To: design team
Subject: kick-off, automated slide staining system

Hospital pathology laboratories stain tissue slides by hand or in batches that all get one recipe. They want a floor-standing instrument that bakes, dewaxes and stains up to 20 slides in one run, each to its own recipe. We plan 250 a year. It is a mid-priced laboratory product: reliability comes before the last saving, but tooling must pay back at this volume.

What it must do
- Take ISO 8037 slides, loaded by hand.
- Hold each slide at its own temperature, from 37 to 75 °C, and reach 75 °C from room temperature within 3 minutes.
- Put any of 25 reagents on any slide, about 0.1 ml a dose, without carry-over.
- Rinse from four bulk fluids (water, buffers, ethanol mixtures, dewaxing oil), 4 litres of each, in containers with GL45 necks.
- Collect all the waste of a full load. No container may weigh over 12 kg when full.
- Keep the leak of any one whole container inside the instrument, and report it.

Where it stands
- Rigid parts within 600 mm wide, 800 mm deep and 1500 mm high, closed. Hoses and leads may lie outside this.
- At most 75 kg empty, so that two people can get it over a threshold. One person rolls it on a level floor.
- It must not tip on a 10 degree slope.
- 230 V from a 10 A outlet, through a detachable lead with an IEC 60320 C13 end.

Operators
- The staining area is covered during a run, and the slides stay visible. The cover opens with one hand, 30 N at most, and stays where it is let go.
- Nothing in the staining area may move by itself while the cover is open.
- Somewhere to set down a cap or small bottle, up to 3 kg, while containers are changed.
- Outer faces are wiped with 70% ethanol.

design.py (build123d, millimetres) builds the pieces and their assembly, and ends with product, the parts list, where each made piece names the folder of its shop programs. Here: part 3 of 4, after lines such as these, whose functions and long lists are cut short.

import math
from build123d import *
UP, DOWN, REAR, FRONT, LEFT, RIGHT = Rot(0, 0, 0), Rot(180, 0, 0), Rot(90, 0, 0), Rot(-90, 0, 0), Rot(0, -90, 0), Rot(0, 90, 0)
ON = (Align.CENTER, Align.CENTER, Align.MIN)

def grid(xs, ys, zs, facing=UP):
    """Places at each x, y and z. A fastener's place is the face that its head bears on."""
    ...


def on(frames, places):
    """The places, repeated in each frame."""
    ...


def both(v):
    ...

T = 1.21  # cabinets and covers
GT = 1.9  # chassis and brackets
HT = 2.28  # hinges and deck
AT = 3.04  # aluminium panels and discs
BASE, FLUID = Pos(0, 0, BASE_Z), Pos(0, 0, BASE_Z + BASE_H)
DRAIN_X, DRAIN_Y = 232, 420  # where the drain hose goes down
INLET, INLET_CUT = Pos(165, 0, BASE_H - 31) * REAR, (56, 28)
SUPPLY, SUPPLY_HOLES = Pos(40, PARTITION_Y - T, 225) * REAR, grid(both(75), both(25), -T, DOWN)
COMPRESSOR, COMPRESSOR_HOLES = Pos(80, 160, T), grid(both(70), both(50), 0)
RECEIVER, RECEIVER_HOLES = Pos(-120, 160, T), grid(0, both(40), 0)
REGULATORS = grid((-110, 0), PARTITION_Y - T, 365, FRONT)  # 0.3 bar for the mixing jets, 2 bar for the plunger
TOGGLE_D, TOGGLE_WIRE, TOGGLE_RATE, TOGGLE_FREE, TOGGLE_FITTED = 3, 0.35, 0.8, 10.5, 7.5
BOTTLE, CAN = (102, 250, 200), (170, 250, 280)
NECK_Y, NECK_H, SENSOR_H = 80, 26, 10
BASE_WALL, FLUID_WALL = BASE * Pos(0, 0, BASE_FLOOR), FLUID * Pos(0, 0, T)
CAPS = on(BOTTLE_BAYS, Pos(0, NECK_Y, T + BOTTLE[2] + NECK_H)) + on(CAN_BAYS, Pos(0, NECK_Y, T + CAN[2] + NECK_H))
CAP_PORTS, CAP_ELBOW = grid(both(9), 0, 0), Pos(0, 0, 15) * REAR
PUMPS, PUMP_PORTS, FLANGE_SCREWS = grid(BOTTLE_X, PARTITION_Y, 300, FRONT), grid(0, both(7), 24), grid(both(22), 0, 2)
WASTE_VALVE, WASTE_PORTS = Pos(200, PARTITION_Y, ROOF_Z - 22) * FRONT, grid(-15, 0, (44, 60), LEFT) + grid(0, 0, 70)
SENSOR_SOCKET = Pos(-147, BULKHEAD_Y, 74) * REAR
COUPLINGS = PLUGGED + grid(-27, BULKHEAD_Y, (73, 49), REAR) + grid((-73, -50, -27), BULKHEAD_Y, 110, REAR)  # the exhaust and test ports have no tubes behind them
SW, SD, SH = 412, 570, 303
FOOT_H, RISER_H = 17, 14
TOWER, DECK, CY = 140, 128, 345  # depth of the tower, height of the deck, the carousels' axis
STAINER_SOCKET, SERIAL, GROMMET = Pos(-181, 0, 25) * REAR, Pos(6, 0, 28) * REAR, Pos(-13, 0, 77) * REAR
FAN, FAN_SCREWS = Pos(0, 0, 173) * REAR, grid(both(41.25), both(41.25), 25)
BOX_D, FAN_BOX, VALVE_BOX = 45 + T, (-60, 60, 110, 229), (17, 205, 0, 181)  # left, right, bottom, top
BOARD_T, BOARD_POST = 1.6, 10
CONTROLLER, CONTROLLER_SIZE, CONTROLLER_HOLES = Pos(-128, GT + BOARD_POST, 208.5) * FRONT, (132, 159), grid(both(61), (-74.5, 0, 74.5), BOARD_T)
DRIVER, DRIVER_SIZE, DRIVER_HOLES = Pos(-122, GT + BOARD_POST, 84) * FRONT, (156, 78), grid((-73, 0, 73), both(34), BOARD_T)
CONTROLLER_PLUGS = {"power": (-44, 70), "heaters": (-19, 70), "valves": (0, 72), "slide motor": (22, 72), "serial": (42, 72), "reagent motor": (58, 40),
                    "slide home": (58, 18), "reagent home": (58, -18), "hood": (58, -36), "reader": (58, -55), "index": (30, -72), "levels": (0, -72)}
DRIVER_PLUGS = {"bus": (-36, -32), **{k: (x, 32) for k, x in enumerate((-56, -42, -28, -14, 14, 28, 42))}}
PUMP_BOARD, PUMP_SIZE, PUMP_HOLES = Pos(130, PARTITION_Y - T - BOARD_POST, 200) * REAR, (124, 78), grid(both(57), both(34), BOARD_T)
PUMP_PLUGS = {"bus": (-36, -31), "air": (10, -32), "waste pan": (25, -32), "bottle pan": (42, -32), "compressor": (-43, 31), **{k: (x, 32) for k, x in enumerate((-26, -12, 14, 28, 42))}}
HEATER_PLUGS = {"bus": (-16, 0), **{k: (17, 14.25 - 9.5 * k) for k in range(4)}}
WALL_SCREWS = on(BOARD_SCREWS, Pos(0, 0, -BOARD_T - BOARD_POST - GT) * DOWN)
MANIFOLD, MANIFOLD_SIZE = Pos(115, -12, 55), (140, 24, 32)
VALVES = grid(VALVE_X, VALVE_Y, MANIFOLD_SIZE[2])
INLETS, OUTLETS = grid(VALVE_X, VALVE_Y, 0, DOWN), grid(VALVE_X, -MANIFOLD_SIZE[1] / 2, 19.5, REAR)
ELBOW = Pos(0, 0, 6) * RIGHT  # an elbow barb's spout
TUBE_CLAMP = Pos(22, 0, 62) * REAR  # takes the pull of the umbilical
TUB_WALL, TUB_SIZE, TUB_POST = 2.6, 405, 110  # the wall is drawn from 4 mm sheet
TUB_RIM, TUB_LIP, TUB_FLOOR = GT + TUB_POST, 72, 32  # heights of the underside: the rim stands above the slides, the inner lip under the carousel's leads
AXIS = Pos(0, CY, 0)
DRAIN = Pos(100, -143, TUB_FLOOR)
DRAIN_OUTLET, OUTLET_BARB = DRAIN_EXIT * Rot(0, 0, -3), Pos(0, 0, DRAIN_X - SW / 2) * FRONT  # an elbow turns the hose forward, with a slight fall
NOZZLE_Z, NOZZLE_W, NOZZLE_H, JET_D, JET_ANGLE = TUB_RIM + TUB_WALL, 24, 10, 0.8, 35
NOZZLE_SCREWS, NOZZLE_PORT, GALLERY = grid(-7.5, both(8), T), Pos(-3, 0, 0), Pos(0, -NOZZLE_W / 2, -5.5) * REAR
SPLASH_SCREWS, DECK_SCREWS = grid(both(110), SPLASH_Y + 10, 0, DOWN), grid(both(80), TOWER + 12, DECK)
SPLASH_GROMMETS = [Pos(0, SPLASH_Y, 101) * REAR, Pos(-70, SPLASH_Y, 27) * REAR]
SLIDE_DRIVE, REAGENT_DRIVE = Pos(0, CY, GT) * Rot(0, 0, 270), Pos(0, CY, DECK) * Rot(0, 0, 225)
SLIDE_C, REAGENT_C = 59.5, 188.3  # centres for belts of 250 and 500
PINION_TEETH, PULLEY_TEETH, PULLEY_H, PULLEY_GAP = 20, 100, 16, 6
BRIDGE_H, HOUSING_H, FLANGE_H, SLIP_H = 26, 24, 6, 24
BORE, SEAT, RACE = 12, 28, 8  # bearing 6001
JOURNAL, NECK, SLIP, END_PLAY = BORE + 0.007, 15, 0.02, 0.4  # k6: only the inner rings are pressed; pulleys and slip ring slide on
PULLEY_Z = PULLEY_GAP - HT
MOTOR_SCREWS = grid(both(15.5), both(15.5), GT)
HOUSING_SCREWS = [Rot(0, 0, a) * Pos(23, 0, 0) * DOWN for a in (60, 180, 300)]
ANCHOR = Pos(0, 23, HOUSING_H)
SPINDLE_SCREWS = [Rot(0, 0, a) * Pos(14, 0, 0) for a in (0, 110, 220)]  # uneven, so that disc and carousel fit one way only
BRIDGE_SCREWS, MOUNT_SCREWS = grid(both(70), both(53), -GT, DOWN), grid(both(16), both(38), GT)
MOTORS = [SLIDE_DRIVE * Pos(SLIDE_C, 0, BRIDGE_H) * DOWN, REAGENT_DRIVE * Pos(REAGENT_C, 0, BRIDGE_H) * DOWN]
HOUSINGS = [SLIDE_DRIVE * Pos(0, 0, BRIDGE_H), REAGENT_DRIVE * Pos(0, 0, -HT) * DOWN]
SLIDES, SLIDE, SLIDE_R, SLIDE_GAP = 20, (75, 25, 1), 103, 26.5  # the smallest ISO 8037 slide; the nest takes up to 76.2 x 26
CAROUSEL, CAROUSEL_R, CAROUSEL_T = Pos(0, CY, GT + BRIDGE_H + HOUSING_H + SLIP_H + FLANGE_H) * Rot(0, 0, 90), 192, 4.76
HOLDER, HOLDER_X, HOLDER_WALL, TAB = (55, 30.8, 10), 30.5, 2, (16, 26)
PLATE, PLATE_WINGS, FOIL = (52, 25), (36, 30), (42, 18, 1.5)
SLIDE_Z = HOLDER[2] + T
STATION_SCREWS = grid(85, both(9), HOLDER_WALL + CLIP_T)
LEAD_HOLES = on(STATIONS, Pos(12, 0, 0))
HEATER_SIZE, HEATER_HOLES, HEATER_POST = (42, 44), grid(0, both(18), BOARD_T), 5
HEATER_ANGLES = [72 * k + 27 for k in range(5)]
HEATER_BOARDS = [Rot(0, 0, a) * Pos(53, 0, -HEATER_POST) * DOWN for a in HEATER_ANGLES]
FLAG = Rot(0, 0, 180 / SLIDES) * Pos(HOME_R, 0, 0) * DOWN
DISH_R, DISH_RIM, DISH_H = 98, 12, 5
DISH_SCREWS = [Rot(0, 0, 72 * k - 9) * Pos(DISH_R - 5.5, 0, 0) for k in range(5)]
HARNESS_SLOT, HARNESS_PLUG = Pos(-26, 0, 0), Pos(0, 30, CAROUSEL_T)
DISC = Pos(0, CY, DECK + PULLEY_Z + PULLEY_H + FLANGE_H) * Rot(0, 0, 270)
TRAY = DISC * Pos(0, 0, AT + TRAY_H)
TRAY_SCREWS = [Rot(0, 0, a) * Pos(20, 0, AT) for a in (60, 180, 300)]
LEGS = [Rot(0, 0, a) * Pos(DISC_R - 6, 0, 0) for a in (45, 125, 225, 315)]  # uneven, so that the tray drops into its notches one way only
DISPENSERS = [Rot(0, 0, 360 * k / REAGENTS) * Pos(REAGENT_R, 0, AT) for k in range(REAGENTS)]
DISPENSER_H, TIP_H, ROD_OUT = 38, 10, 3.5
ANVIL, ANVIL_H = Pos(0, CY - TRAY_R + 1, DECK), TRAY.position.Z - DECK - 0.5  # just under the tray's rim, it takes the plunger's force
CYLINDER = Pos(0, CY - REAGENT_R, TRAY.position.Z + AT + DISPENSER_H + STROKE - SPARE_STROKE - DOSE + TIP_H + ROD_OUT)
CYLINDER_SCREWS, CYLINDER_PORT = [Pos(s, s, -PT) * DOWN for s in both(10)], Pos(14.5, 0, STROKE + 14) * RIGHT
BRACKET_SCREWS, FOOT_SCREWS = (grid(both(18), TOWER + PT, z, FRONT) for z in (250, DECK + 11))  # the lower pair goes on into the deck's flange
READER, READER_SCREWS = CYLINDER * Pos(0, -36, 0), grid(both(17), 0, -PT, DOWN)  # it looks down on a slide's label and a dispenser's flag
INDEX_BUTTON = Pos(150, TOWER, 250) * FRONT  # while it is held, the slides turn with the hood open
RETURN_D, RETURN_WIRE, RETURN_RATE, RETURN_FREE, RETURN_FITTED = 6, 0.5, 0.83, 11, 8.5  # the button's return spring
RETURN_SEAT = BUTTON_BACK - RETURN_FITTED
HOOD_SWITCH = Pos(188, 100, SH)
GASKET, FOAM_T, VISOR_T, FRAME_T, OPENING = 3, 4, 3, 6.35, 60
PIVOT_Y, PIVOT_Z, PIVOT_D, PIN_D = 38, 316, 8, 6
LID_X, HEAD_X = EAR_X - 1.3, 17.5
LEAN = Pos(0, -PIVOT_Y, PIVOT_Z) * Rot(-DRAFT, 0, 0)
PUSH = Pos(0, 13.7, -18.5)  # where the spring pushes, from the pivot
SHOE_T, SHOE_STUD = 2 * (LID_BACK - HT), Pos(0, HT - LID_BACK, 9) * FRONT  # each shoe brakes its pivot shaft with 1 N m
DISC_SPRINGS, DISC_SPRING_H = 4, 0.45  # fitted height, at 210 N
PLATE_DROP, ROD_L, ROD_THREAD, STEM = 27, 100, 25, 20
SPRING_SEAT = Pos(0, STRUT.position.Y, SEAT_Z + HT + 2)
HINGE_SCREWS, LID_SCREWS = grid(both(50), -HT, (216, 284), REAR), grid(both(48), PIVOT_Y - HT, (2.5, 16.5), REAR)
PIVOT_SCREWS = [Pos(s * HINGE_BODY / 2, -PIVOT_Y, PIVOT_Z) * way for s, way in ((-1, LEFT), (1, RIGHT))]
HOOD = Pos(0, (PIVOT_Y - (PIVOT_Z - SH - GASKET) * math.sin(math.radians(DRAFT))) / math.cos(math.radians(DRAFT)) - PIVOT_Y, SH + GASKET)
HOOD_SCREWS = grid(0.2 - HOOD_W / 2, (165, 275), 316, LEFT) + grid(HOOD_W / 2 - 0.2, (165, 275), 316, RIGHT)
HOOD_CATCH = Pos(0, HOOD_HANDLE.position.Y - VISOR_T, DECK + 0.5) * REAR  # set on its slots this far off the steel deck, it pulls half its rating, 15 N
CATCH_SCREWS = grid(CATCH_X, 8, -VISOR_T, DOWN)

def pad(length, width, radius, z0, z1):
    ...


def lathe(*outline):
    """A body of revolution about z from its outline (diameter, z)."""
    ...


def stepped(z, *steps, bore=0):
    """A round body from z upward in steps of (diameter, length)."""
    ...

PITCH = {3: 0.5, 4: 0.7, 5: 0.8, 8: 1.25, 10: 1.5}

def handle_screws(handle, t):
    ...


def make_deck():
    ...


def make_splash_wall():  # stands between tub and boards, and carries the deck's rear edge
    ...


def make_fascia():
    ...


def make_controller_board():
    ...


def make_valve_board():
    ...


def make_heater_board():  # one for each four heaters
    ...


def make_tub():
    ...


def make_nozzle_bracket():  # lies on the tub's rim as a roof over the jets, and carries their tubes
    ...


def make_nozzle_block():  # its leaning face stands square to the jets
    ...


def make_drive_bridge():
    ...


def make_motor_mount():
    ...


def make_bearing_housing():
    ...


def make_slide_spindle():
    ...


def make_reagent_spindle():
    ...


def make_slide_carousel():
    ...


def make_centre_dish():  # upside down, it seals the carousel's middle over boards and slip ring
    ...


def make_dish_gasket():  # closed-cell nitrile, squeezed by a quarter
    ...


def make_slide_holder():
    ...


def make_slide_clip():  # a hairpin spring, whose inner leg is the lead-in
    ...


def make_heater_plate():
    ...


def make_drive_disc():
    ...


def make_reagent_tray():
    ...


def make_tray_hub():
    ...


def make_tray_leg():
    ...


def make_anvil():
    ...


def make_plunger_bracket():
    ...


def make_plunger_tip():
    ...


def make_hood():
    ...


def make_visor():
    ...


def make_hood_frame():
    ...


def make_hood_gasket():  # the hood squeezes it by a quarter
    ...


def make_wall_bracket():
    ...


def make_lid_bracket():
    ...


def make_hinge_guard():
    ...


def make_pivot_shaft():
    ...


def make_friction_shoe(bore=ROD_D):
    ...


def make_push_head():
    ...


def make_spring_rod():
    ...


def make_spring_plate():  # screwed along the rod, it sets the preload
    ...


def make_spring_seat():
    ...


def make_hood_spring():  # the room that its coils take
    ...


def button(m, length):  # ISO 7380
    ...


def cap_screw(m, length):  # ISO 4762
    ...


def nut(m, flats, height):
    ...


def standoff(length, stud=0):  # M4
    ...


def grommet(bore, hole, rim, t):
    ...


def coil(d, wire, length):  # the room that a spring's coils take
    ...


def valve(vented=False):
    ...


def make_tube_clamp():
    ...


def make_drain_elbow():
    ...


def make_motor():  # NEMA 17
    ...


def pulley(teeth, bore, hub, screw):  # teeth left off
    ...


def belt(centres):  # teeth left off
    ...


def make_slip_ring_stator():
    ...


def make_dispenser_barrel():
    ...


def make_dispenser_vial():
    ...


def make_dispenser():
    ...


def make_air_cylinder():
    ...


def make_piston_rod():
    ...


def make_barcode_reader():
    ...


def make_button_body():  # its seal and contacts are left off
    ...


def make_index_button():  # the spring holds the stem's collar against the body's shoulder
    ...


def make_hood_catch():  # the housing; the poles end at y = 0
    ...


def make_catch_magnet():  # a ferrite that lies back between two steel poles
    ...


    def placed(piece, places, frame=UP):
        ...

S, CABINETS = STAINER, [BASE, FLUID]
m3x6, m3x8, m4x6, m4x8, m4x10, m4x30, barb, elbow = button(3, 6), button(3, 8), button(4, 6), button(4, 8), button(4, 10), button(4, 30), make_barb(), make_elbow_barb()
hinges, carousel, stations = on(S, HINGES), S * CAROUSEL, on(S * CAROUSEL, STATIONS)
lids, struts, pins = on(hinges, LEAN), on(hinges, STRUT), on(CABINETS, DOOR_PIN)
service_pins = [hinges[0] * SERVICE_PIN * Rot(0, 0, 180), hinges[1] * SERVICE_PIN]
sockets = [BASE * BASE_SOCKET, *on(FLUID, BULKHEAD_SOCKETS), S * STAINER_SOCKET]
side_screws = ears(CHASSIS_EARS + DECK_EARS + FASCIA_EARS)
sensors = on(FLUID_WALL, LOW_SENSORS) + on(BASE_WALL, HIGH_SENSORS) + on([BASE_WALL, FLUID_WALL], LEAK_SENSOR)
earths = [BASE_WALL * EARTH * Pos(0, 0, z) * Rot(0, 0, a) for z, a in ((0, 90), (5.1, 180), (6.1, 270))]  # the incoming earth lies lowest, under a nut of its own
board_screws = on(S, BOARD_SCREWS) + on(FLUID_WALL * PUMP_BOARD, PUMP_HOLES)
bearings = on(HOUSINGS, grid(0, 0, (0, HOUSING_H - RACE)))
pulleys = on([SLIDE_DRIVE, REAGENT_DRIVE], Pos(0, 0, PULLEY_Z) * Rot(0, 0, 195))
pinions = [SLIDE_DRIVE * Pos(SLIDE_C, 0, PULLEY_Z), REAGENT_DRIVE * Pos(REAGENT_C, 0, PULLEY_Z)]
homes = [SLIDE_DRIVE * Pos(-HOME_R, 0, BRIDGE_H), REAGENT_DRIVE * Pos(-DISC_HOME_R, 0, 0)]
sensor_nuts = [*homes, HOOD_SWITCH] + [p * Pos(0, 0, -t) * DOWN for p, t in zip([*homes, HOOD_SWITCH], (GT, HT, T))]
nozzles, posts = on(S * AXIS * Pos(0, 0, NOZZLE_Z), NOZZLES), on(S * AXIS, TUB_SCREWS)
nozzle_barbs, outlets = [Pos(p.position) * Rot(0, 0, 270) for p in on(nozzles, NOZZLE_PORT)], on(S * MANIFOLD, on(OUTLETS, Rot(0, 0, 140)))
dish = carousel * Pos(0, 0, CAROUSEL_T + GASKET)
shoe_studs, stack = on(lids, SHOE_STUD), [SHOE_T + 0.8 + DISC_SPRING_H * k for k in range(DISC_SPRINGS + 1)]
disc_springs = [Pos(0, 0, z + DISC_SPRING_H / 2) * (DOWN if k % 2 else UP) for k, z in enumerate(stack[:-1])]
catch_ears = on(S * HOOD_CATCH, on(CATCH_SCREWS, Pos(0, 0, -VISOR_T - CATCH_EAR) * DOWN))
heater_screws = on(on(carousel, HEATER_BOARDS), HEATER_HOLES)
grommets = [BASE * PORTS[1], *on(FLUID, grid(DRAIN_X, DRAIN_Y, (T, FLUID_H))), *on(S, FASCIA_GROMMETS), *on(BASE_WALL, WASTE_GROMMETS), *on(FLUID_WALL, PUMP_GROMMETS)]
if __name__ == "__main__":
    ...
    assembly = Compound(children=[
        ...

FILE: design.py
        S * MANIFOLD * VALVES[5] * valve(vented=True),  # Plunger valve-1
        S * TUBE_CLAMP * make_tube_clamp(),  # Cable clamp-1
        *placed(barb, INLETS, S * MANIFOLD),  # Inlet barb
        *placed(elbow, outlets),  # Outlet barb
        S * CONTROLLER * make_controller_board(),  # Controller board-1
        S * DRIVER * make_valve_board(),  # Valve board-1
        *placed(nut(3, 5.5, BOARD_POST), Pos(0, 0, -BOARD_T - BOARD_POST), board_screws),  # Board post
        *placed(m3x6, on(S, WALL_SCREWS) + on(board_screws[12:], Pos(0, 0, -BOARD_T - BOARD_POST - T) * DOWN)),  # Wall screw
        *placed(m3x6, board_screws),  # Board screw
        S * SLIDE_DRIVE * make_drive_bridge(),  # Drive bridge-1
        *placed(m4x8, BRIDGE_SCREWS, S * SLIDE_DRIVE),  # Bridge screw
        S * REAGENT_DRIVE * Pos(REAGENT_C, 0, 0) * make_motor_mount(),  # Motor mount-1
        *placed(m4x6, MOUNT_SCREWS, S * REAGENT_DRIVE * Pos(REAGENT_C, 0, 0)),  # Mount screw
        *placed(make_motor(), MOTORS, S),  # Stepper motor
        *placed(stepped(-20, (5, 44)), MOTORS, S),  # Motor shaft
        *placed(m3x6, on(MOTORS, MOTOR_SCREWS), S),  # Motor screw
        *placed(make_bearing_housing(), HOUSINGS, S),  # Bearing housing
        *placed(m4x10, on(HOUSINGS[0] * Pos(0, 0, -GT), HOUSING_SCREWS) + on(HOUSINGS[1] * Pos(0, 0, -HT), HOUSING_SCREWS), S),  # Housing screw
        *placed(stepped(0, (SEAT, RACE), bore=17.2), bearings, S),  # Outer ring
        *placed(stepped(0, (17.1, RACE), bore=BORE), bearings, S),  # Inner ring
        carousel * make_slide_spindle(),  # Slide spindle-1
        S * DISC * make_reagent_spindle(),  # Reagent spindle-1
        *placed(stepped(0, (16, 1), bore=11.5) - Pos(8, 0, 0) * Box(8, 3, 3), [HOUSINGS[0] * Pos(0, 0, -END_PLAY - 1), HOUSINGS[1] * Pos(0, 0, HOUSING_H + END_PLAY)], S),  # Circlip
        S * pulleys[0] * pulley(PULLEY_TEETH, BORE, 24, 4),  # Large pulley-1
        S * pulleys[1] * pulley(PULLEY_TEETH, NECK, 28, 4),  # Reagent pulley-1
        *placed(pulley(PINION_TEETH, 5.02, 16, 3), pinions, S),  # Small pulley
        *placed(stepped(-6, (4, 6)), [p * Pos((d - SLIP) / 2 + 6, 0, 12.5) * RIGHT for p, d in zip(pulleys, (BORE, NECK))], S),  # Pulley set screw, thread lock
        *placed(stepped(-5, (3, 5)), on(pinions, Pos(7.5, 0, 12.5) * RIGHT), S),  # Motor set screw, thread lock
        S * SLIDE_DRIVE * Pos(0, 0, PULLEY_Z) * belt(SLIDE_C),  # Slide belt-1
        S * REAGENT_DRIVE * Pos(0, 0, PULLEY_Z) * belt(REAGENT_C),  # Reagent belt-1
        S * HOUSINGS[0] * make_slip_ring_stator(),  # Slip ring stator-1
        S * HOUSINGS[0] * stepped(HOUSING_H + 1, (22, SLIP_H - 1), bore=NECK),  # Slip ring rotor-1
        S * HOUSINGS[0] * ANCHOR * Pos(0, 0, 2) * m4x10,  # Anchor screw-1
        S * homes[0] * Pos(0, 0, 48.5) * stepped(-55, (8, 55)),  # Home sensor-1
        S * homes[1] * Pos(0, 0, 24.5) * stepped(-33, (8, 33)),  # Disc sensor-1
        S * HOOD_SWITCH * Pos(0, 0, 24) * stepped(-36, (8, 36)),  # Hood switch-1
        *placed(nut(8, 13, 4), sensor_nuts, S),  # Sensor nut
        S * AXIS * make_tub(),  # Tub-1
        *placed(standoff(TUB_POST), Pos(0, 0, -TUB_WALL - TUB_POST), posts),  # Tub post
        *placed(m4x8, Pos(0, 0, -TUB_WALL - TUB_RIM) * DOWN, posts),  # Post screw
        *placed(m4x8, on(posts[:2], Pos(0, 0, T)) + posts[2:]),  # Tub screw
        S * AXIS * DRAIN * make_drain_elbow(),  # Drain elbow-1
        S * AXIS * DRAIN * Pos(0, 0, TUB_WALL) * stepped(-10, (12, 10), (18, 0.8), bore=8),  # Drain flange-1
        S * AXIS * Pos(0, 0, NOZZLE_Z) * make_nozzle_bracket(),  # Nozzle bracket-1
        *placed(make_nozzle_block(), nozzles),  # Nozzle block
        *placed(m3x8, NOZZLE_SCREWS, nozzles),  # Nozzle screw
        *placed(stepped(-4, (4, 4)), GALLERY, nozzles),  # Gallery plug
        *placed(elbow, nozzle_barbs[:4]),  # Nozzle barb
        *placed(elbow, nozzle_barbs[4:]),  # Restrictor barb
        carousel * make_slide_carousel(),  # Slide carousel-1
        *placed(cap_screw(4, 10), SPINDLE_SCREWS, carousel * Pos(0, 0, CAROUSEL_T)),  # Carousel screw
        carousel * FLAG * cap_screw(4, 5),  # Home flag-1
        *placed(grommet(7, 10, 12, CAROUSEL_T) + stepped(2, (9, 0.8), bore=3.4), LEAD_HOLES, carousel),  # Lead grommet
        *placed(make_slide_holder(), stations),  # Slide holder
        *placed(make_slide_clip(), Pos(0, 0, HOLDER_WALL), stations),  # Slide clip
        *placed(m3x8, STATION_SCREWS, stations),  # Holder screw
        *placed(make_heater_plate(), Pos(HOLDER_X, 0, HOLDER[2]), stations),  # Heater plate
        *placed(pad(*FOIL[:2], 1, -FOIL[2], 0), Pos(HOLDER_X, 0, HOLDER[2]), stations),  # Foil heater
        *placed(Box(*SLIDE, align=ON), Pos(SLIDE[0] / 2, 0, SLIDE_Z), stations),  # Glass slide
        *placed(make_heater_board(), HEATER_BOARDS, carousel),  # Heater board
        *placed(stepped(0, (6, HEATER_POST), bore=3.2), Pos(0, 0, -BOARD_T - HEATER_POST), heater_screws),  # Board spacer
        *placed(button(3, 12), heater_screws),  # Heater board screw
        carousel * HARNESS_PLUG * pad(28, 13, 2, 0, 6),  # Harness plug-1
        carousel * Pos(0, 0, CAROUSEL_T) * make_dish_gasket(),  # Dish gasket-1
        dish * Pos(0, 0, DISH_H) * DOWN * make_centre_dish(),  # Centre dish-1
        *placed(m3x8, DISH_SCREWS, dish * Pos(0, 0, T)),  # Sealing screw
        S * make_splash_wall(),  # Splash wall-1
        *placed(grommet(26, 32, 38, T), SPLASH_GROMMETS, S),  # Splash grommet
        *placed(m4x6, SPLASH_SCREWS + DECK_SCREWS, S),  # Splash wall screw
        S * make_deck(),  # Deck-1
        S * ANVIL * make_anvil(),  # Anvil-1
        S * ANVIL * Pos(0, 0, -HT) * DOWN * button(4, 12),  # Anvil screw-1
        S * make_fascia(),  # Fascia-1
        S * INDEX_BUTTON * make_button_body(),  # Index switch-1
        S * INDEX_BUTTON * make_index_button(),  # Index button-1
        S * INDEX_BUTTON * Pos(0, 0, RETURN_SEAT) * coil(RETURN_D, RETURN_WIRE, RETURN_FITTED),  # Button spring-1
        S * INDEX_BUTTON * Pos(0, 0, -T) * DOWN * nut(16, 19, 3),  # Switch nut-1
        S * DISC * make_drive_disc(),  # Drive disc-1
        *placed(cap_screw(4, 8), SPINDLE_SCREWS, S * DISC * Pos(0, 0, AT)),  # Disc screw
        S * DISC * Pos(0, 0, AT) * make_tray_hub(),  # Tray hub-1
        S * TRAY * make_reagent_tray(),  # Reagent tray-1
        *placed(make_tray_leg(), LEGS, S * TRAY),  # Tray leg
        *placed(m4x10, TRAY_SCREWS + on(LEGS, Pos(0, 0, AT)), S * TRAY),  # Tray screw
        S * TRAY * DISPENSERS[0] * make_dispenser_barrel(),  # Dispenser barrel-1
        S * TRAY * DISPENSERS[0] * make_dispenser_vial(),  # Dispenser vial-1
        *placed(make_dispenser(), DISPENSERS[1:], S * TRAY),  # Dispenser
        S * make_plunger_bracket(),  # Plunger bracket-1
        *placed(m4x10, BRACKET_SCREWS + FOOT_SCREWS, S),  # Bracket screw
        S * CYLINDER * make_air_cylinder(),  # Air cylinder-1
        S * CYLINDER * make_piston_rod(),  # Piston rod-1
        S * CYLINDER * Pos(0, 0, -ROD_OUT) * make_plunger_tip(),  # Plunger tip-1
        *placed(button(4, 12), CYLINDER_SCREWS, S * CYLINDER),  # Cylinder screw
        S * CYLINDER * CYLINDER_PORT * barb,  # Cylinder barb-1
        S * READER * make_barcode_reader(),  # Barcode reader-1
        *placed(button(3, 10), READER_SCREWS, S * READER),  # Reader screw
        *placed(make_wall_bracket(), hinges),  # Wall bracket
        *placed(cap_screw(5, 8), HINGE_SCREWS, hinges),  # Hinge screw
        *placed(make_lid_bracket(), lids),  # Lid bracket
        *placed(cap_screw(5, 12), LID_SCREWS, lids),  # Lid screw
        *placed(stepped(LID_X - 4.5, (PIVOT_D + 2, 4.5), (15, 1), bore=PIVOT_D), [LEFT, RIGHT], lids),  # Pivot bush
        *placed(make_pivot_shaft(), RIGHT, lids),  # Pivot shaft
        *placed(button(5, 10), PIVOT_SCREWS, hinges),  # Pivot screw, thread lock
        *placed(make_friction_shoe(), lids),  # Friction shoe
        *placed(stepped(0, (4, 30)), shoe_studs),  # Shoe stud
        *placed(stepped(0, (9, 0.8), bore=4.3), grid(0, 0, (SHOE_T, stack[-1])), shoe_studs),  # Shoe washer
        *placed(lathe((4.2, -0.1), (8, -0.3), (8, 0.1), (4.2, 0.3)), disc_springs, shoe_studs),  # Disc spring
        *placed(nut(4, 7, 3.2) + stepped(3.2, (6.2, 1.8), bore=4), Pos(0, 0, stack[-1] + 0.8), shoe_studs),  # Shoe nut
        *placed(stepped(0, (PIN_D, 65)), PUSH * RIGHT * Pos(0, 0, -32.5), lids),  # Push pin
        *placed(make_push_head(), struts),  # Push head
        *placed(stepped(HEAD_X + 0.2, (10, 12), bore=6.2), [LEFT, RIGHT], struts),  # Pin spacer
        *placed(make_spring_rod(), Pos(0, 0, 8 - STEM), struts),  # Spring rod
        *placed(make_spring_plate(), Pos(0, 0, -PLATE_DROP), struts),  # Spring plate
        *placed(nut(8, 13, 4), Pos(0, 0, 3 - PLATE_DROP), struts),  # Lock nut
        *placed(make_spring_seat(), SPRING_SEAT, hinges),  # Spring seat
        *placed(make_hood_spring(), SPRING_SEAT, hinges),  # Hood spring
        *placed(make_hinge_guard(), hinges),  # Hinge guard
        *placed(stepped(-54, (PIN_D, 102)) + Pos(0, 2.2, -40) * Sphere(1.5) - Pos(0, 0, 44) * REAR * Cylinder(1.5, 8), RIGHT, service_pins),  # Service pin
        *placed(Torus(13, 0.8), Pos(44, 0, -13.2) * RIGHT, service_pins),  # Pull ring
        S * HOOD * make_hood(),  # Hood-1
        S * LEAN * make_hood_frame(),  # Hood frame-1
        S * make_visor(),  # Visor-1
        *placed(button(4, 12), HOOD_SCREWS, S),  # Hood screw
        *placed(stepped(SW / 2 + VISOR_T - HOOD_SCREWS[-1].position.X, (9, 0.5), bore=4.3), HOOD_SCREWS, S),  # Hood washer
        S * Pos(SW / 2 - FRAME_T, HOOD_SWITCH.position.Y, SH + 17) * LEFT * stepped(0, (10, 3)),  # Hood magnet-1
        S * HOOD_CATCH * make_hood_catch(),  # Hood catch-1
        S * HOOD_CATCH * make_catch_magnet(),  # Catch magnet-1
        *placed(button(3, 12), CATCH_SCREWS, S * HOOD_CATCH),  # Catch screw
        *placed(stepped(0, (7, 0.5), bore=3.2), catch_ears),  # Catch washer
        *placed(nut(3, 5.5, 2.4) + stepped(2.4, (4.9, 1.6), bore=3), Pos(0, 0, 0.5), catch_ears),  # Catch nut
        S * Pos(0, 8.5, SH) * make_hood_gasket(),  # Hood gasket-1
        *placed(stepped(-GASKET, (10, GASKET)), grid(both(140), SD - 5, DECK, DOWN), S),  # Bumper
    ])

    def n(name, *span):
        """The names of copies: n("Pin", 3) is 1 to 3, n("Pin", 4, 6) is 4 to 6."""
        return [f"{name}-{k}" for k in range(span[0] if len(span) > 1 else 1, span[-1] + 1)]

    def at(place, *point):
        return [round(v, 3) for v in (place * Pos(*point or (0, 0, 0))).position]

    def along(place):
        return [round(v, 6) for v in place.z_axis.direction]

    def made(material, finish, *names, **more):
        return {name: {"folder": name.lower().replace(" ", "_"), "material": material, "finish": finish, **more} for name in names}

    def stock(size, *names, finish="stainless steel", **more):
        return {name: {"bought": size, "finish": finish, **({"material": "stainless steel 304"} if finish == "stainless steel" else {}), **more} for name in names}

    def unit(what, material, finish, grams, threads=(), **more):
        return {"bought": what, "material": material, "finish": finish, "grams": grams, **({"threads": threads} if threads else {}), **more}

    def thread(male, d, z0, z1, places=UP, pitch=None):
        return [{"male": male, "d": d, "pitch": pitch or PITCH[d], "from": at(p, 0, 0, z0), "to": at(p, 0, 0, z1)} for p in on(UP, places)]

    def join(kind, these, those):
        these = these if isinstance(these, list) else [these]
        return [[a, b, kind] for a, b in zip(these, those if isinstance(those, list) else [those] * len(these))]

    def joint(name, kind, parent, place, span=None, **more):
        return {"name": name, "type": kind, "on": parent, "moves": name, "at": at(place), "axis": along(place), **({"range": span} if span else {}), **more}

    def put(side, travel, *steps, **more):
        return [{"put": step if isinstance(step, list) else [step], "from": along(side), "travel": travel, **more} for step in steps]

    def group(name, *steps):
        return [{"group": name, "steps": sum(steps, [])}]

    def cable(d, finish, *points, body="frame"):
        ways = [(Vector(b) - Vector(a)).normalized() for a, b in zip([points[0], *points], [*points[1:], points[-1]])]
        return {"d": d, "finish": finish, "through": [[body, list(p), [round(v, 3) for v in way]] for p, way in zip(points, ways)]}

    def out(place, z, lead=15):
        """A line's end on a port, and its first straight."""
        return at(place, 0, 0, z), at(place, 0, 0, z + lead)

    def into(place, z, lead=15):
        return out(place, z, lead)[::-1]

    def pair(*points, body="frame"):  # motors, sensors, thermistors and data lines have as many cores as their plugs; two are drawn
        return [cable(1.4, finish, *[(x + dx, y, z) for x, y, z in points], body=body) for dx, finish in ((-1, "red plastic"), (1, "black plastic"))]

    def wrapped(d, pitch, finish, *points):
        """A bundle in spiral wrap, and the wrap's standing edge."""
        run = Spline(*points)
        steps = round(4 * run.length / pitch)
        edge = [Plane(run @ (k / steps), x_dir=(run % (k / steps)).cross(Vector(0, 1, 0)), z_dir=run % (k / steps)).location * Rot(0, 0, 90 * k) for k in range(steps + 1)]
        return [cable(d, finish, *[at(Pos(run @ (k / 40))) for k in range(41)]), cable(3, finish, *[at(p, d / 2 - 0.3, 0, 0) for p in edge])]

    def bearing(k):
        return [f"Outer ring-{k}", f"Inner ring-{k}"]

    def motor(k, carrier):
        return group(f"motor {k}", put(UP, 30, carrier), put(UP, 40, [f"Stepper motor-{k}", f"Motor shaft-{k}"]), put(DOWN, 40, n("Motor screw", 4 * k - 3, 4 * k), f"Small pulley-{k}"), put(pinions[k - 1] * RIGHT, 20, f"Motor set screw, thread lock-{k}"))

    def hinge(k):
        return (group(f"strut {k}", put(UP, 10, f"Spring rod-{k}"), put(UP, 40, f"Spring plate-{k}", f"Lock nut-{k}", f"Push head-{k}"))
                + group(f"lid half {k}", put(LEAN * FRONT, 60, f"Lid bracket-{k}", f"Shoe stud-{k}", f"Friction shoe-{k}"), put(LEFT, 30, f"Pivot bush-{2 * k - 1}"), put(RIGHT, 30, f"Pivot bush-{2 * k}"), put(RIGHT, 90, f"Pivot shaft-{k}"),
                        put(LEAN * FRONT, 40, f"Shoe washer-{2 * k - 1}", *n("Disc spring", DISC_SPRINGS * (k - 1) + 1, DISC_SPRINGS * k), f"Shoe washer-{2 * k}", f"Shoe nut-{k}"),
                        put(FRONT, 60, f"@strut {k}", n("Pin spacer", 2 * k - 1, 2 * k)), put(RIGHT, 90, f"Push pin-{k}"))
                + group(f"hinge {k}", put(UP, 130, f"Wall bracket-{k}", f"Spring seat-{k}", f"Hood spring-{k}"), put(UP, 160, f"@lid half {k}"), put(LEFT, 30, f"Pivot screw, thread lock-{2 * k - 1}"), put(RIGHT, 30, f"Pivot screw, thread lock-{2 * k}")))

    def hang_door(k, name):
        return (group(f"door {k}", put(FRONT, 30, name, f"Handle-{k}"), put(REAR, 30, n("Handle screw", 2 * k - 1, 2 * k))) + put(FRONT, 40, f"Door magnet-{k}", f"@door {k}")
                + put(LEFT, 30, [f"Jamb leaf-{k}", f"Door leaf-{k}"], n("Jamb screw", 3 * k - 2, 3 * k) + n("Door screw", 3 * k - 2, 3 * k)))

    # Tubes and leads
    plugs, inlets, valves = on(FLUID, COUPLINGS), on(S * MANIFOLD, INLETS), on(S * MANIFOLD, VALVES)
    regulators, compressor, supply, inlet = on(FLUID_WALL, REGULATORS), FLUID * COMPRESSOR, BASE_WALL * SUPPLY, BASE * INLET
    controller, driver, wall_hole = S * CONTROLLER * Pos(0, 0, BOARD_T), S * DRIVER * Pos(0, 0, BOARD_T), S * GROMMET
    pumps, pump_board, receiver, waste_ports = on(FLUID_WALL, PUMPS), FLUID_WALL * PUMP_BOARD * Pos(0, 0, BOARD_T), FLUID * RECEIVER * Pos(0, 0, 32), on(BASE_WALL * WASTE_VALVE, WASTE_PORTS)
    tube_hole, lead_hole = on(S, SPLASH_GROMMETS)
    waste_caps = on(on(CAPS[4:], CAP_PORTS), CAP_ELBOW)
    lines = [
        *wrapped(20, 24, "black plastic", (-22, -22, 1105), (-34, -50, 1055), (-27, -50, 986), (-22, -50, 894), (3, -50, 760), (48, -55, 650), (80, -60, 542), (99, -60, 425), (95, -60, 282),
                 (49, -60, 190), (-20, -60, 163), (-89, -60, 194), (-127, -65, 302), (-130, -70, 438), (-110, -70, 520), (-88, -70, 579)),  # umbilical: the six tubes run on inside this spiral wrap
        cable(11, "grey plastic", *out(sockets[3], 47, 20), (-198, -88, 1005), (-214, -80, 865), (-213, -70, 722), (-204, -60, 603), (-164, -50, 491), (-125, -40, 411), (-123, -40, 358),
              (-158, -60, 338), (-234, -90, 331), (-282, -108, 335), (-293, -115, 369), (-247, -115, 467), (-205, -110, 565), (-184, -95, 655), *into(sockets[1], 47, 20)),
        cable(11, "grey plastic", *out(sockets[2], 47), (-181, -75, 596), (-168, -80, 535), (-149, -75, 537), *into(sockets[0], 47, 12)),
        cable(10, "white plastic", *out(plugs[6], 28, 8), (-176, -28, 615), (-205, -25, 544), (-169, -25, 491), (-122, -25, 518), *into(grommets[0], -10, 25), (-98, 120, 543), *into(grommets[5] * DOWN, -10, 30), *into(waste_caps[0], 12, 25)),  # water trap to waste
        cable(13, "black plastic", *out(plugs[6], 26, 6)),  # its hose clip
        cable(11, "yellow plastic", *out(S * AXIS * DRAIN * Pos(0, 0, -13) * RIGHT, 20), *into(S * DRAIN_OUTLET * DOWN, 12)),
        cable(11, "yellow plastic", *out(S * DRAIN_OUTLET * OUTLET_BARB, 22, 60), (DRAIN_X, 384, 1060), (DRAIN_X, 398, 1057), (DRAIN_X, 409, 1049), (DRAIN_X, 417, 1036), *into(grommets[2], -10, 12),
              *into(grommets[1], -15, 40), *into(waste_ports[2], 6, 12)),  # the tub's drain
        cable(3, "black plastic", *out(S * side_screws[0], 1, 10), (-260, 100, 1065), (-235, 110, 1072), (-262, 100, 1051), (-228, 140, 1031), (-225, 180, 1028), (-225, 440, 1028), (-225, 480, 1035), *into(S * side_screws[1], 1, 10)),
        *[cable(11, "clear", *out(port, 6), *into(end, 12, 40)) for port, end in zip(waste_ports[:2], waste_caps[1::2])],  # when one container is full, the valve changes to the other
        *[cable(6, "clear", at(r, 0, 75, -20), at(FLUID, -150, 150, 130), *into(plugs[6] * DOWN, 18)) for r in regulators],  # water traps
        cable(6, "clear", *out(compressor * Pos(35, 0, 0), 110), at(FLUID, 30, 160, 110), *into(receiver * RIGHT, 95, 25)),
        *[cable(6, "clear", *out(receiver * LEFT, 95, 10), at(FLUID, -220, 170, 120), *into(r * DOWN, 40, 30)) for r in regulators],
        *[cable(5, "clear", *out(r * Pos(0, 0, -20) * LEFT, 20), at(FLUID, -50, 150, 150), *into(p * DOWN, 18)) for r, p in zip(2 * regulators, plugs[4:6] + plugs[10:8:-1])],  # to the stainer, and to the test ports
        cable(5, "clear", *out(compressor * Pos(35, 0, 95) * REAR, 35), *into(plugs[11] * DOWN, 18)),  # vacuum test port
        *[cable(5, "clear", *out(receiver * Pos(60, 0, 0) * REAR, 27), *into(p * DOWN, 18)) for p in plugs[7:9]],  # relief valve to exhaust
    ]
    for k, colour in enumerate(("#c8408c", "white", "#d2d232", "#28b4a0", "grey", "#50a0c8")):
        dx, dz = 6 * math.cos(k * math.pi / 3), 6 * math.sin(k * math.pi / 3)
        side = nozzle_barbs[k].position.X
        to_nozzle = (*into(tube_hole * Pos(4.8 * k - 9.6, 9 - 3 * abs(k - 2), 0), 0, 25), at(S, side / 4, TOWER, NOZZLE_Z + 4), at(S, 0.8 * side, 175, NOZZLE_Z + 5), *into(nozzle_barbs[k] * ELBOW, 8, 40))
        end = to_nozzle if k < 5 else (*out(grommets[4], -20, 35), *into(S * CYLINDER * CYLINDER_PORT, 8))
        lines += [cable(6, colour + " plastic", *out(plugs[k], 28, 12), (dx - 88, dz - 68, 595), (dx - 89, dz - 70, 575)),
                  cable(4.8, colour + " plastic", (dx - 23, dz - 24, 1101), at(S, -8, dz - 28, 68 + dx), *[at(S * TUBE_CLAMP, x, dx, 20 - dz) for x in (-8, 0, 8)], at(S, 45, dz - 14, 30 + dx), *into(inlets[k], 8, 10)),
                  cable(4.8, colour + " plastic", *out(outlets[k] * ELBOW, 8, 12), at(S, 25, -30, 88 + dz), *into(wall_hole * Pos(dx, dz + 4, 0), -15, 27), *end)]
    lines += [cable(4.8, "grey plastic", at(nozzle_barbs[4] * ELBOW, 0, 0, 48), *into(nozzle_barbs[5] * ELBOW, 8, 25))]  # the tees of branching lines are left off
    for neck, pump, hole, plug in zip(CAPS, pumps, grommets[7:], plugs):  # dip tube, suction line and delivery line
        lines += [cable(4.8, "clear", at(neck, 0, 0, -215), at(neck)), cable(4.8, "clear", *out(neck * CAP_ELBOW, 12), *into(pump * PUMP_PORTS[1], 8)),
                  cable(4.8, "clear", *out(pump * PUMP_PORTS[0], 8, 10), at(pump, 0, -31, 66), *[at(hole, 0, 0, z) for z in (42, 10, -20, -60)], *into(plug * DOWN, 18, 40))]
    lines += [cable(2.5, finish, *out(inlet * Pos(x, 0, 0) * DOWN, 26), *into(supply * Pos(100, y, 0), 16, 30)) for x, y, finish in ((8, 40, "brown plastic"), (-4, 30, "blue plastic"))]
    lines += [cable(2.5, "green-yellow plastic", *start, *into(tag * Pos(13, 0, 0), 1, 25)) for start, tag in zip((out(inlet * Pos(-16, 0, 0) * DOWN, 26), out(supply * Pos(100, 20, 0), 16, 25)), earths)]
    lines += [cable(2.5, "green-yellow plastic", *start, *into(socket * Pos(0, -6, 0) * DOWN, 12))  # earth goes on to each socket's shell, and so to each module
              for start, socket in ((out(earths[2] * Pos(13, 0, 0), 1, 45), sockets[0]), (out(sockets[2] * Pos(0, -6, 0) * DOWN, 12), sockets[1]))]
    lines += pair(*out(supply * Pos(100, -30, 0), 16, 30), *into(sockets[0] * DOWN, 12)) + pair(*out(sockets[2] * DOWN, 12), *into(sockets[1] * DOWN, 12))
    lines += pair(*out(FLUID * SENSOR_SOCKET * DOWN, 14), *into(sockets[1] * DOWN, 12))
    lines += pair(*out(BASE_WALL * WASTE_VALVE * Pos(0, 0, 20) * LEFT, 15), *into(grommets[6], -15, 20), (0, 150, 535), *into(sockets[0] * DOWN, 12, 30))
    to_base = (at(FLUID, -100, 90, 130), *into(sockets[2] * DOWN, 12, 30))
    pump_leads = {"bus": to_base, "waste pan": to_base, 4: to_base, "bottle pan": into(sensors[7] * DOWN, 8), "air": into(receiver, 58), "compressor": (at(FLUID, 0, 200, 110), *into(compressor * Pos(0, 0, 42) * LEFT, 60, 10)),
                  **{k: into(pump * DOWN, 45, 20) for k, pump in enumerate(pumps)}}
    for name, route in pump_leads.items():
        lines += pair(*out(pump_board * Pos(*PUMP_PLUGS[name]), 0, 45), *route)
    for sensor, socket in zip(sensors, [sockets[1]] * 4 + [sockets[0]] * 3):
        lines += pair(*out(sensor * DOWN, 8), (-190, 250, sensor.position.Z + 50), *into(socket * DOWN, 12, 30))
    leads = {
        "power": (at(S, -181, 50, 90), *into(sockets[3] * DOWN, 12)),
        "levels": (at(S, -175, 55, 90), *into(sockets[3] * Pos(0, 5, 0) * DOWN, 12)),
        "serial": (at(S, -20, 50, 50), *into(S * SERIAL * DOWN, 9)),
        "valves": into(driver * Pos(*DRIVER_PLUGS["bus"]), 0, 25),
        "heaters": (*into(lead_hole * Pos(6, 0, 0), -10, 25), at(S, -70, 240, 14), at(S, -70, 330, 30), at(S * HOUSINGS[0], 0, -18, HOUSING_H + 6)),
        "slide motor": (*into(lead_hole, -10, 25), at(S, -68, 240, 10), at(S, -50, 290, 35), at(S * MOTORS[0], 0, 21, -28)),
        "slide home": (*into(lead_hole * Pos(-6, 0, 0), -10, 25), at(S, -75, 180, 12), at(S, -75, 420, 12), at(S, -60, 459, 12), at(S, 0, 457, 12), *into(S * homes[0] * DOWN, 6.5, 7)),
        "reagent motor": (*out(grommets[3], -15, 30), at(S * MOTORS[1], 21, 0, -28)),
        "reagent home": (*into(tube_hole * Pos(6, -4, 0), 0, 25), *[at(S, x, y, DECK - 7) for x, y in ((25, TOWER), (35, 160), (55, 220), (55, 350))], at(S, 55, 378, 106), *into(S * homes[1] * DOWN, 8.5, 6)),
        "hood": into(S * HOOD_SWITCH * DOWN, 12),
        "reader": (*out(grommets[4] * Pos(-3, 0, 0), -15, 25), at(S * READER, 22, 0, 15)),
        "index": into(S * INDEX_BUTTON * DOWN, 26),
    }
    for name, route in leads.items():
        lines += pair(*out(controller * Pos(*CONTROLLER_PLUGS[name]), 0, 30), *route)
    for k, end in enumerate([(at(S, 25, -14, 100), at(S, 49, -14, 116), at(S, 52, -14, 135), *into(place, 34, 14)) for place in valves] + [(at(S, 24, -14, 100), at(S * FAN, 30, -46, 12))]):
        lines += pair(*out(driver * Pos(*DRIVER_PLUGS[k]), 0, 25), *out(wall_hole * Pos(k - 3, -9, 0), -20, 32), *end)
    slot = carousel * HARNESS_SLOT  # the slip ring's lead comes up here, so that it is plugged in from above
    lines += pair(at(carousel, -10, 0, -FLANGE_H - 1), *out(slot * Pos(0, 4, 0), -5, 10), *into(carousel * HARNESS_PLUG * Pos(0, 0, 3) * LEFT, 14, 5), body="slides")
    feed = *out(carousel * HARNESS_PLUG * Pos(0, 0, 3) * RIGHT, 14, 5), *[at(carousel, x, y, CAROUSEL_T + 3) for x, y in ((30, 0), (0, -28))], *into(slot * Pos(0, -4, 0), -1, 7)
    for k, heater_board in enumerate(on(carousel, on(HEATER_BOARDS, Pos(0, 0, BOARD_T)))):  # each heater's lead hangs in a drip loop over the tub, then passes 4 above its lip
        around = [at(carousel * Rot(0, 0, (HEATER_ANGLES[k] - 180) * j / 4) * HARNESS_SLOT, 0, 0, -3 - j) for j in range(1, 5)]
        lines += pair(*feed, *around, *into(heater_board * Pos(*HEATER_PLUGS["bus"]), 0, 7), body="slides")
        for j, station in enumerate(stations[4 * k:4 * k + 4]):
            lines += pair(at(station, 12, 0, HOLDER[2] - FOIL[2]), *[at(station, x, 0, -CAROUSEL_T - drop) for x, drop in ((12, 4), (7, 9), (1, 2), (-20, 2), (-25, 10))], *into(heater_board * Pos(*HEATER_PLUGS[j]), 0, 7), body="slides")

    steel, stainless, aluminium = "steel DC01", "stainless steel 304", "aluminium 5052-H32"
    castor, piano = "swivel castor 50 with side brake, stem M10, 80 kg", "piano hinge 40 x 200"
    mains = f"IEC C14 appliance inlet with two-pole switch and fuse 5 x 20 6.3 A, snap-in, 5 N, toggle spring {TOGGLE_RATE} N/mm, free length {TOGGLE_FREE}"
    fan, stepper = "axial fan 92 x 92 x 25, 24 V 3 W, 87 m3/h", "NEMA stepper motor 17, 42 x 34, shaft 5, 0.26 N m"
    slip_ring, cylinder = "through-bore slip ring 15 x 36 with clamp collar, 2 x 10 A and 4 x 2 A", "compact air cylinder 16 x 30, single acting, spring return"
    dispenser, service_pin = "reagent dispenser, 100 microlitre pump with return spring", "ball detent pin 6 x 90 with pull ring"
    catch = "magnetic catch 32 x 13, strike plate 30 x 12, 3 kg"  # the deck takes the place of its strike plate
    push_button = f"sealed push button M16 x 1, momentary, normally open, 24 V, 4 N, return spring {RETURN_RATE} N/mm, free length {RETURN_FREE}"
    base_welded, fluidics_welded = ["Base floor-1", "Base rail-1", "Bay rail-1", "Base partition-1", "Base top-1"], ["Fluidics floor-1", "Fluidics rail-1", "Bay rail-2", "Fluidics partition-1"]
    hood_open = {"hood": OPENING}

    product = {
        "name": "Automated slide staining system",
        "yearly": 250,
        "pieces": {
            **made(steel, "white paint", "Base floor", "Castor channel", "Base left", "Base right", "Base rail", "Base partition", "Base top", "Base panel", "Runner", "Bay rail", "Waste bay", "Base door",
                   "Fluidics floor", "Fluidics left", "Fluidics right", "Fluidics rail", "Fluidics partition", "Side band", "Fluidics top", "Fluidics panel", "Bottle bay", "Fluidics door", "Fascia"),
            **made("mild steel S235", "white paint", "Plunger bracket"),
            **made(steel, "#4a4e57 paint", "Chassis", "Deck", "Splash wall"),
            **made(steel, "black paint", "Rear cover", "Hinge guard"),
            **made("mild steel S235", "black paint", "Wall bracket", "Lid bracket"),
            **made(steel, "zinc steel", "Drive bridge", "Motor mount"),
            **made(stainless, "stainless steel", "Bulkhead"),
            **made("stainless steel 430", "stainless steel", "Work surface"),
            **made("stainless steel 316", "stainless steel", "Nozzle bracket", "Heater plate"),
            **made("stainless steel 303", "stainless steel", "Slide spindle", "Reagent spindle", "Pivot shaft"),
            **made("stainless steel 303", "stainless steel", "Spring rod", threads=thread(True, 8, 0, -ROD_THREAD)),
            **made("free-cutting steel 11SMnPb30", "zinc steel", "Spring plate", threads=thread(False, 8, 3, -5)),
            **made("aluminium 6061-T6", "aluminium", "Push head", threads=thread(False, 8, -STEM, 10.5 - STEM)),
            **made("aluminium 6061-T6", "aluminium", "Bearing housing", "Foot riser"),
            **made("aluminium 6061-T6", "black anodised aluminium", "Tray hub", "Tray leg"),
            **made(aluminium, "black anodised aluminium", "Slide carousel", "Centre dish", "Reagent tray"),
            **made(aluminium, "aluminium", "Drive disc", "Hood frame"),
            **made(aluminium, "#141a26 paint", "Left panel", "Right panel"),
            **made("ABS", "white plastic", "Hood"),
            **made("PET", "clear", "Visor"),
            **made("PP", "black plastic", "Tub", "Bottle pan", "Waste pan"),
            **made("PPS-GF40", "black plastic", "Slide holder"),
            **made("PEI", "#c88a1e plastic", "Slide clip", flexible=True),
            **made("PEI", "#d8b060 plastic", "Nozzle block", "Manifold"),
            **made("acetal (POM)", "black plastic", "Spring seat", "Plunger tip", "Anvil", "Friction shoe"),
            **made("foam", "black rubber", "Hood gasket", "Dish gasket"),
            **made("spring steel", "blackened steel", "Hood spring"),
            **made("FR4", "green plastic", "Controller board", "Valve board", "Pump board", "Heater board"),
            **stock("ISO7380 M3x6", "Port screw", "Socket screw", "Wall screw", "Board screw", "Motor screw"),
            **stock("ISO7380 M3x8", "Nozzle screw", "Holder screw"),
            **stock("ISO7380 M3x10", "Reader screw"),
            **stock("ISO7380 M3x12", "Heater board screw", "Catch screw"),
            **stock("ISO7380 M4x6", "Supply screw", "Mount screw", "Base panel screw", "Fluidics panel screw", "Top screw", "Flange screw", "Splash wall screw", "Jamb screw", "Door screw"),
            **stock("ISO7380 M4x8", "Handle screw", "Side screw", "Cover screw", "Bridge screw", "Post screw", "Tub screw"),
            **stock("ISO7380 M4x10", "Housing screw", "Anchor screw", "Tray screw", "Bracket screw"),
            **stock("ISO7380 M4x12", "Hood screw", "Cylinder screw", "Anvil screw"),
            **stock("ISO7380 M4x30", "Fan screw", "Manifold screw"),
            **stock("ISO7380 M5x10", "Pivot screw, thread lock"),
            **stock("ISO4762 M4x5", "Stop screw", "Home flag"),
            **stock("ISO4762 M4x8", "Disc screw"),
            **stock("ISO4762 M4x10", "Carousel screw"),
            **stock("ISO4762 M5x8", "Hinge screw"),
            **stock("ISO4762 M5x12", "Lid screw"),
            **stock("ISO4026 M3x5", "Motor set screw, thread lock"),
            **stock("ISO4026 M4x6", "Pulley set screw, thread lock"),
            **stock("ISO4032 M4", "Earth nut", "Floor nut"),
            **stock("ISO4032 M10", "Castor nut"),
            **stock("ISO10511 M3", "Catch nut"),
            **stock("ISO10511 M4", "Shoe nut"),
            **stock("ISO7089 M3", "Catch washer"),
            **stock("ISO7089 M4", "Shoe washer"),
            **stock("ISO4035 M8", "Lock nut"),
            **stock("ISO4035 M8x1", "Sensor nut"),
            **stock("STUD M4x15", "Earth stud", "Floor stud"),
            **stock("ISO2338 6x65", "Push pin"),
            **stock("BEARING 6001", "Inner ring", "Outer ring", finish="steel"),
            **stock("MAGNET 10x3", "Hood magnet", finish="nickel"),
            **stock("FOOT 10x3", "Bumper", finish="black rubber"),
            "Castor fork": unit(castor, "steel", "zinc steel", 200, thread(True, 10, 2, 16)),
            "Castor wheel": unit(castor, "PA6", "grey plastic", 40),
            "Jamb leaf": unit(piano, stainless, "stainless steel", 70),
            "Door leaf": unit(piano, stainless, "stainless steel", 60),
            "Door magnet": unit("magnetic catch, round 14 x 24, stud M4, 20 N", "steel", "nickel", 15, thread(True, 4, 0, -6)),
            "Handle": unit("bow handle 10 x 96, M4", "aluminium", "aluminium", 28, thread(False, 4, 0, -9, handle_screws(UP, 0))),
            "Power supply": unit("enclosed power supply 24 V 350 W, 14.6 A, 215 x 115 x 30", "aluminium", "aluminium", 760, thread(False, 4, -T, -7, SUPPLY_HOLES)),
            "Earth terminal": unit("ring terminal M4", "copper", "tin", 0.7),
            "Lock washer": unit("spring lock washer M4, DIN 127 B, 4.1 x 7.6 x 0.9", "spring steel", "zinc steel", 0.2),
            "Mains inlet": unit(mains, "PA6 V0", "black plastic", 30),
            "Mains rocker": unit(mains, "PA6 V0", "black plastic", 2),
            "Rocker spring": unit(mains, "spring steel", "steel", 0.1),
            "Rocker plunger": unit(mains, "PA6 V0", "white plastic", 0.04),
            "Contact blade": unit(mains, "brass", "silver", 0.2),
            "Bulk bottle": unit("narrow jerrycan 4.5 L, GL45 neck", "HDPE", "#e8e8e0 plastic", 270, thread(True, 45, BOTTLE[2] + 6, BOTTLE[2] + NECK_H, Pos(0, NECK_Y, 0), 4)),
            "Waste container": unit("jerrycan 10 L, GL45 neck", "HDPE", "#e8e8e0 plastic", 450, thread(True, 45, CAN[2] + 6, CAN[2] + NECK_H, Pos(0, NECK_Y, 0), 4)),
            "Cap": unit("GL45 cap with lip seal, a self-sealing elbow coupling and a filtered vent", "PP", "blue plastic", 25, thread(False, 45, -20, 0, pitch=4)),
            "Waste cap": unit("GL45 waste cap with lip seal, two self-sealing elbow couplings and a filtered vent", "PP", "blue plastic", 30, thread(False, 45, -20, 0, pitch=4)),
            "Level sensor": unit("capacitive level sensor 24 V, stem M8 x 1", "PBT-GF30", "black plastic", 12, thread(True, 8, 0, -8, pitch=1)),
            "Liquid pump": unit("diaphragm liquid pump 24 V 4 W, 0.4 L/min, FFKM valves, with bypass relief at 0.5 bar", "PP", "white plastic", 70),
            "Waste valve": unit("three-way diaphragm solenoid valve 24 V 5 W, bore 6, direct acting, FKM", "PP", "black plastic", 140),
            "Compressor": unit("diaphragm air and vacuum pump 24 V 40 W, 3.5 bar, with check valve and suppressor, on rubber mounts", "aluminium", "aluminium", 1600),
            "Air receiver": unit("air receiver 0.4 L, 10 bar, with pressure switch 2.5 to 3 bar and relief valve 3.5 bar", "aluminium", "aluminium", 320),
            "Regulator": unit("miniature filter regulator 0 to 2 bar with water trap, relieving, set by a tool and locked, panel neck M20 x 1", "PA6-GF30", "black plastic", 120, thread(True, 20, 0, 12, pitch=1)),
            "Regulator nut": unit("panel nut M20 x 1", "brass", "nickel", 8, thread(False, 20, 0, 5, pitch=1)),
            "Coupling": unit("panel tube coupling with thumb latch, seal and shut-off, 3.2 bore", "stainless steel 316", "chrome", 18, thread(True, 10, 0, -10, pitch=1)),
            "Coupling nut": unit("panel nut M10 x 1", stainless, "stainless steel", 2, thread(False, 10, 0, 3, pitch=1)),
            "Tube plug": unit("tube coupling insert, 3.2 bore", "PP", "white plastic", 2),
            "Sensor socket": unit("DIN panel socket, 5 pins", "steel", "nickel", 8),
            "Serial socket": unit("D-sub DE-9 panel socket", "steel", "#303030 paint", 8),
            "Jack post": unit("D-sub jack post 4-40, stud M3 x 6", "brass", "nickel", 1, thread(True, 3, 0, -6)),
            "Power socket": unit("circular connector, socket with flange 33 x 33, M22 x 1, 12 pins, 13 A", "aluminium", "nickel", 25, thread(True, 22, 4, 14, pitch=1)),
            "Power plug": unit("circular connector, plug with coupling ring and cable clamp, M22 x 1", "aluminium", "nickel", 50, thread(False, 22, 5, 14, pitch=1)),
            "Grommet": unit("rubber grommet 12 x 16", "rubber EPDM", "black rubber", 1.5),
            "Drain grommet": unit("push-in rubber grommet 11 x 16, for 2 mm sheet", "rubber EPDM", "black rubber", 1.5),
            "Lead grommet": unit("membrane grommet 3.4 x 10, tight on its cable, for 5 mm plate", "rubber FKM", "black rubber", 0.8),
            "Splash grommet": unit("rubber grommet 26 x 32", "rubber EPDM", "black rubber", 3.5),
            "Wall grommet": unit("rubber grommet 32 x 38", "rubber EPDM", "black rubber", 5),
            "Rubber foot": unit("rubber foot 17 x 17 with steel stud M5 x 20", "rubber NR", "black rubber", 9, thread(True, 5, -6, RISER_H)),
            "Fan frame": unit(fan, "PBT-GF30", "black plastic", 65),
            "Fan rotor": unit(fan, "PBT-GF30", "black plastic", 30),
            "Cover post": unit("hexagon standoff M4 x 45, male and female", "brass", "nickel", 14, thread(True, 4, 0, -5) + thread(False, 4, BOX_D - T, BOX_D - T - 10)),
            "Tub post": unit("hexagon standoff M4 x 110", stainless, "stainless steel", 35, thread(False, 4, 0, 10) + thread(False, 4, TUB_POST, TUB_POST - 10)),
            "Board post": unit("hexagon standoff M3 x 10", "brass", "nickel", 2, thread(False, 3, 0, BOARD_POST)),
            "Solenoid valve": unit("cartridge solenoid valve 24 V 2 W, M10 x 1, normally shut, FFKM seals", "PEEK", "black plastic", 30, thread(True, 10, 0, -8, pitch=1)),
            "Plunger valve": unit("three-way cartridge solenoid valve 24 V 2 W, M10 x 1, normally shut, exhausts through its top", "PEEK", "black plastic", 30, thread(True, 10, 0, -8, pitch=1)),
            **{name: unit("hose barb M5 for 3.2 tube, with seal", "PVDF", "white plastic", 0.4, thread(True, 5, 0, -5)) for name in ("Inlet barb", "Cylinder barb")},
            **{name: unit("swivel elbow barb M5 for 3.2 tube, with seal", "PVDF", "white plastic", 0.7, thread(True, 5, 0, -5)) for name in ("Outlet barb", "Nozzle barb")},
            "Restrictor barb": unit("swivel elbow barb M5 for 3.2 tube, with seal and 0.4 orifice", "PVDF", "blue plastic", 0.7, thread(True, 5, 0, -5)),  # 1.3 L/min: the air leaves the jets at 8 m/s
            "Gallery plug": unit("screw plug M4 x 4, with thread sealant", "stainless steel 316", "stainless steel", 0.3, thread(True, 4, 0, -4)),
            "Sealing screw": unit("button head sealing screw M3 x 8, FKM ring under the head", "stainless steel 316", "stainless steel", 0.6, thread(True, 3, 0, -8)),
            "Cable clamp": unit("hinged cable clamp 17, stud M4", "PA6", "black plastic", 3, thread(True, 4, 0, -5)),
            "Drain elbow": unit("bulkhead elbow M12 x 1 with seal, barb 10", "PP", "white plastic", 6, thread(False, 12, 0, -9, pitch=1)),
            "Drain outlet": unit("panel elbow hose connector, barbs 10, with collar 11 and locating lug", "PP", "white plastic", 5),
            "Drain flange": unit("flush drain insert M12 x 1", "stainless steel 316", "stainless steel", 6, thread(True, 12, 0, -10, pitch=1)),
            "Stepper motor": unit(stepper, "steel", "black paint", 220, thread(False, 3, -GT, -GT - 5, MOTOR_SCREWS)),
            "Motor shaft": unit(stepper, "stainless steel 303", "steel", 7),
            "Circlip": unit("shaft circlip DIN 471 12 x 1", "spring steel", "blackened steel", 0.5, flexible=True),
            "Large pulley": unit("timing pulley GT2, 100 teeth, 6 mm belt, bore 12", "aluminium 6061", "aluminium", 80, thread(False, 4, BORE / 2, 12, Pos(0, 0, 12.5) * RIGHT)),
            "Reagent pulley": unit("timing pulley GT2, 100 teeth, 6 mm belt, bore 15", "aluminium 6061", "aluminium", 80, thread(False, 4, NECK / 2, 14, Pos(0, 0, 12.5) * RIGHT)),
            "Small pulley": unit("timing pulley GT2, 20 teeth, 6 mm belt, bore 5", "aluminium 6061", "aluminium", 6, thread(False, 3, 2.5, 8, Pos(0, 0, 12.5) * RIGHT)),
            "Slide belt": unit("timing belt round-tooth 2 mm, 6 wide, endless, 250 long", "rubber", "black rubber", 2, flexible=True),
            "Reagent belt": unit("timing belt round-tooth 2 mm, 6 wide, endless, 500 long", "rubber", "black rubber", 4, flexible=True),
            "Slip ring stator": unit(slip_ring, "aluminium", "black paint", 45),
            "Slip ring rotor": unit(slip_ring, "aluminium", "aluminium", 15),
            "Harness plug": unit("in-line connector, 3 poles, 15 A, in a self-adhesive clip", "PA6 V0", "yellow plastic", 4),
            "Home sensor": unit("inductive sensor M8 x 55, 24 V, NPN, 2 mm on all metals", stainless, "stainless steel", 18, thread(True, 8, 0, -55, pitch=1)),
            "Disc sensor": unit("inductive sensor M8 x 33, 24 V, NPN, 2 mm on all metals", stainless, "stainless steel", 11, thread(True, 8, 0, -33, pitch=1)),
            "Index switch": unit(push_button, stainless, "stainless steel", 12.4, thread(True, 16, 0, -15, pitch=1)),
            "Index button": unit(push_button, stainless, "stainless steel", 3.7),
            "Button spring": unit(push_button, "spring steel", "steel", 0.2),
            "Switch nut": unit("panel nut M16 x 1", "brass", "nickel", 2.4, thread(False, 16, 0, 3, pitch=1)),
            "Hood switch": unit("reed switch, barrel M8 x 36", "PA6-GF30", "black plastic", 5, thread(True, 8, 0, -36, pitch=1)),
            "Foil heater": unit("foil heater 24 V 10 W with thermistor and thermal fuse, 42 x 18", "polyimide", "#b06a14 plastic", 1.5),
            "Glass slide": unit("microscope slide 75 x 25 x 1, ISO 8037", "glass", "clear", 4.7, prop=True),
            "Board spacer": unit("spacer sleeve 3.2 x 6 x 5", "aluminium", "aluminium", 0.3),
            "Dispenser barrel": unit(dispenser, "PP", "white plastic", 8),
            "Dispenser vial": unit(dispenser, "PP", "white plastic", 14),
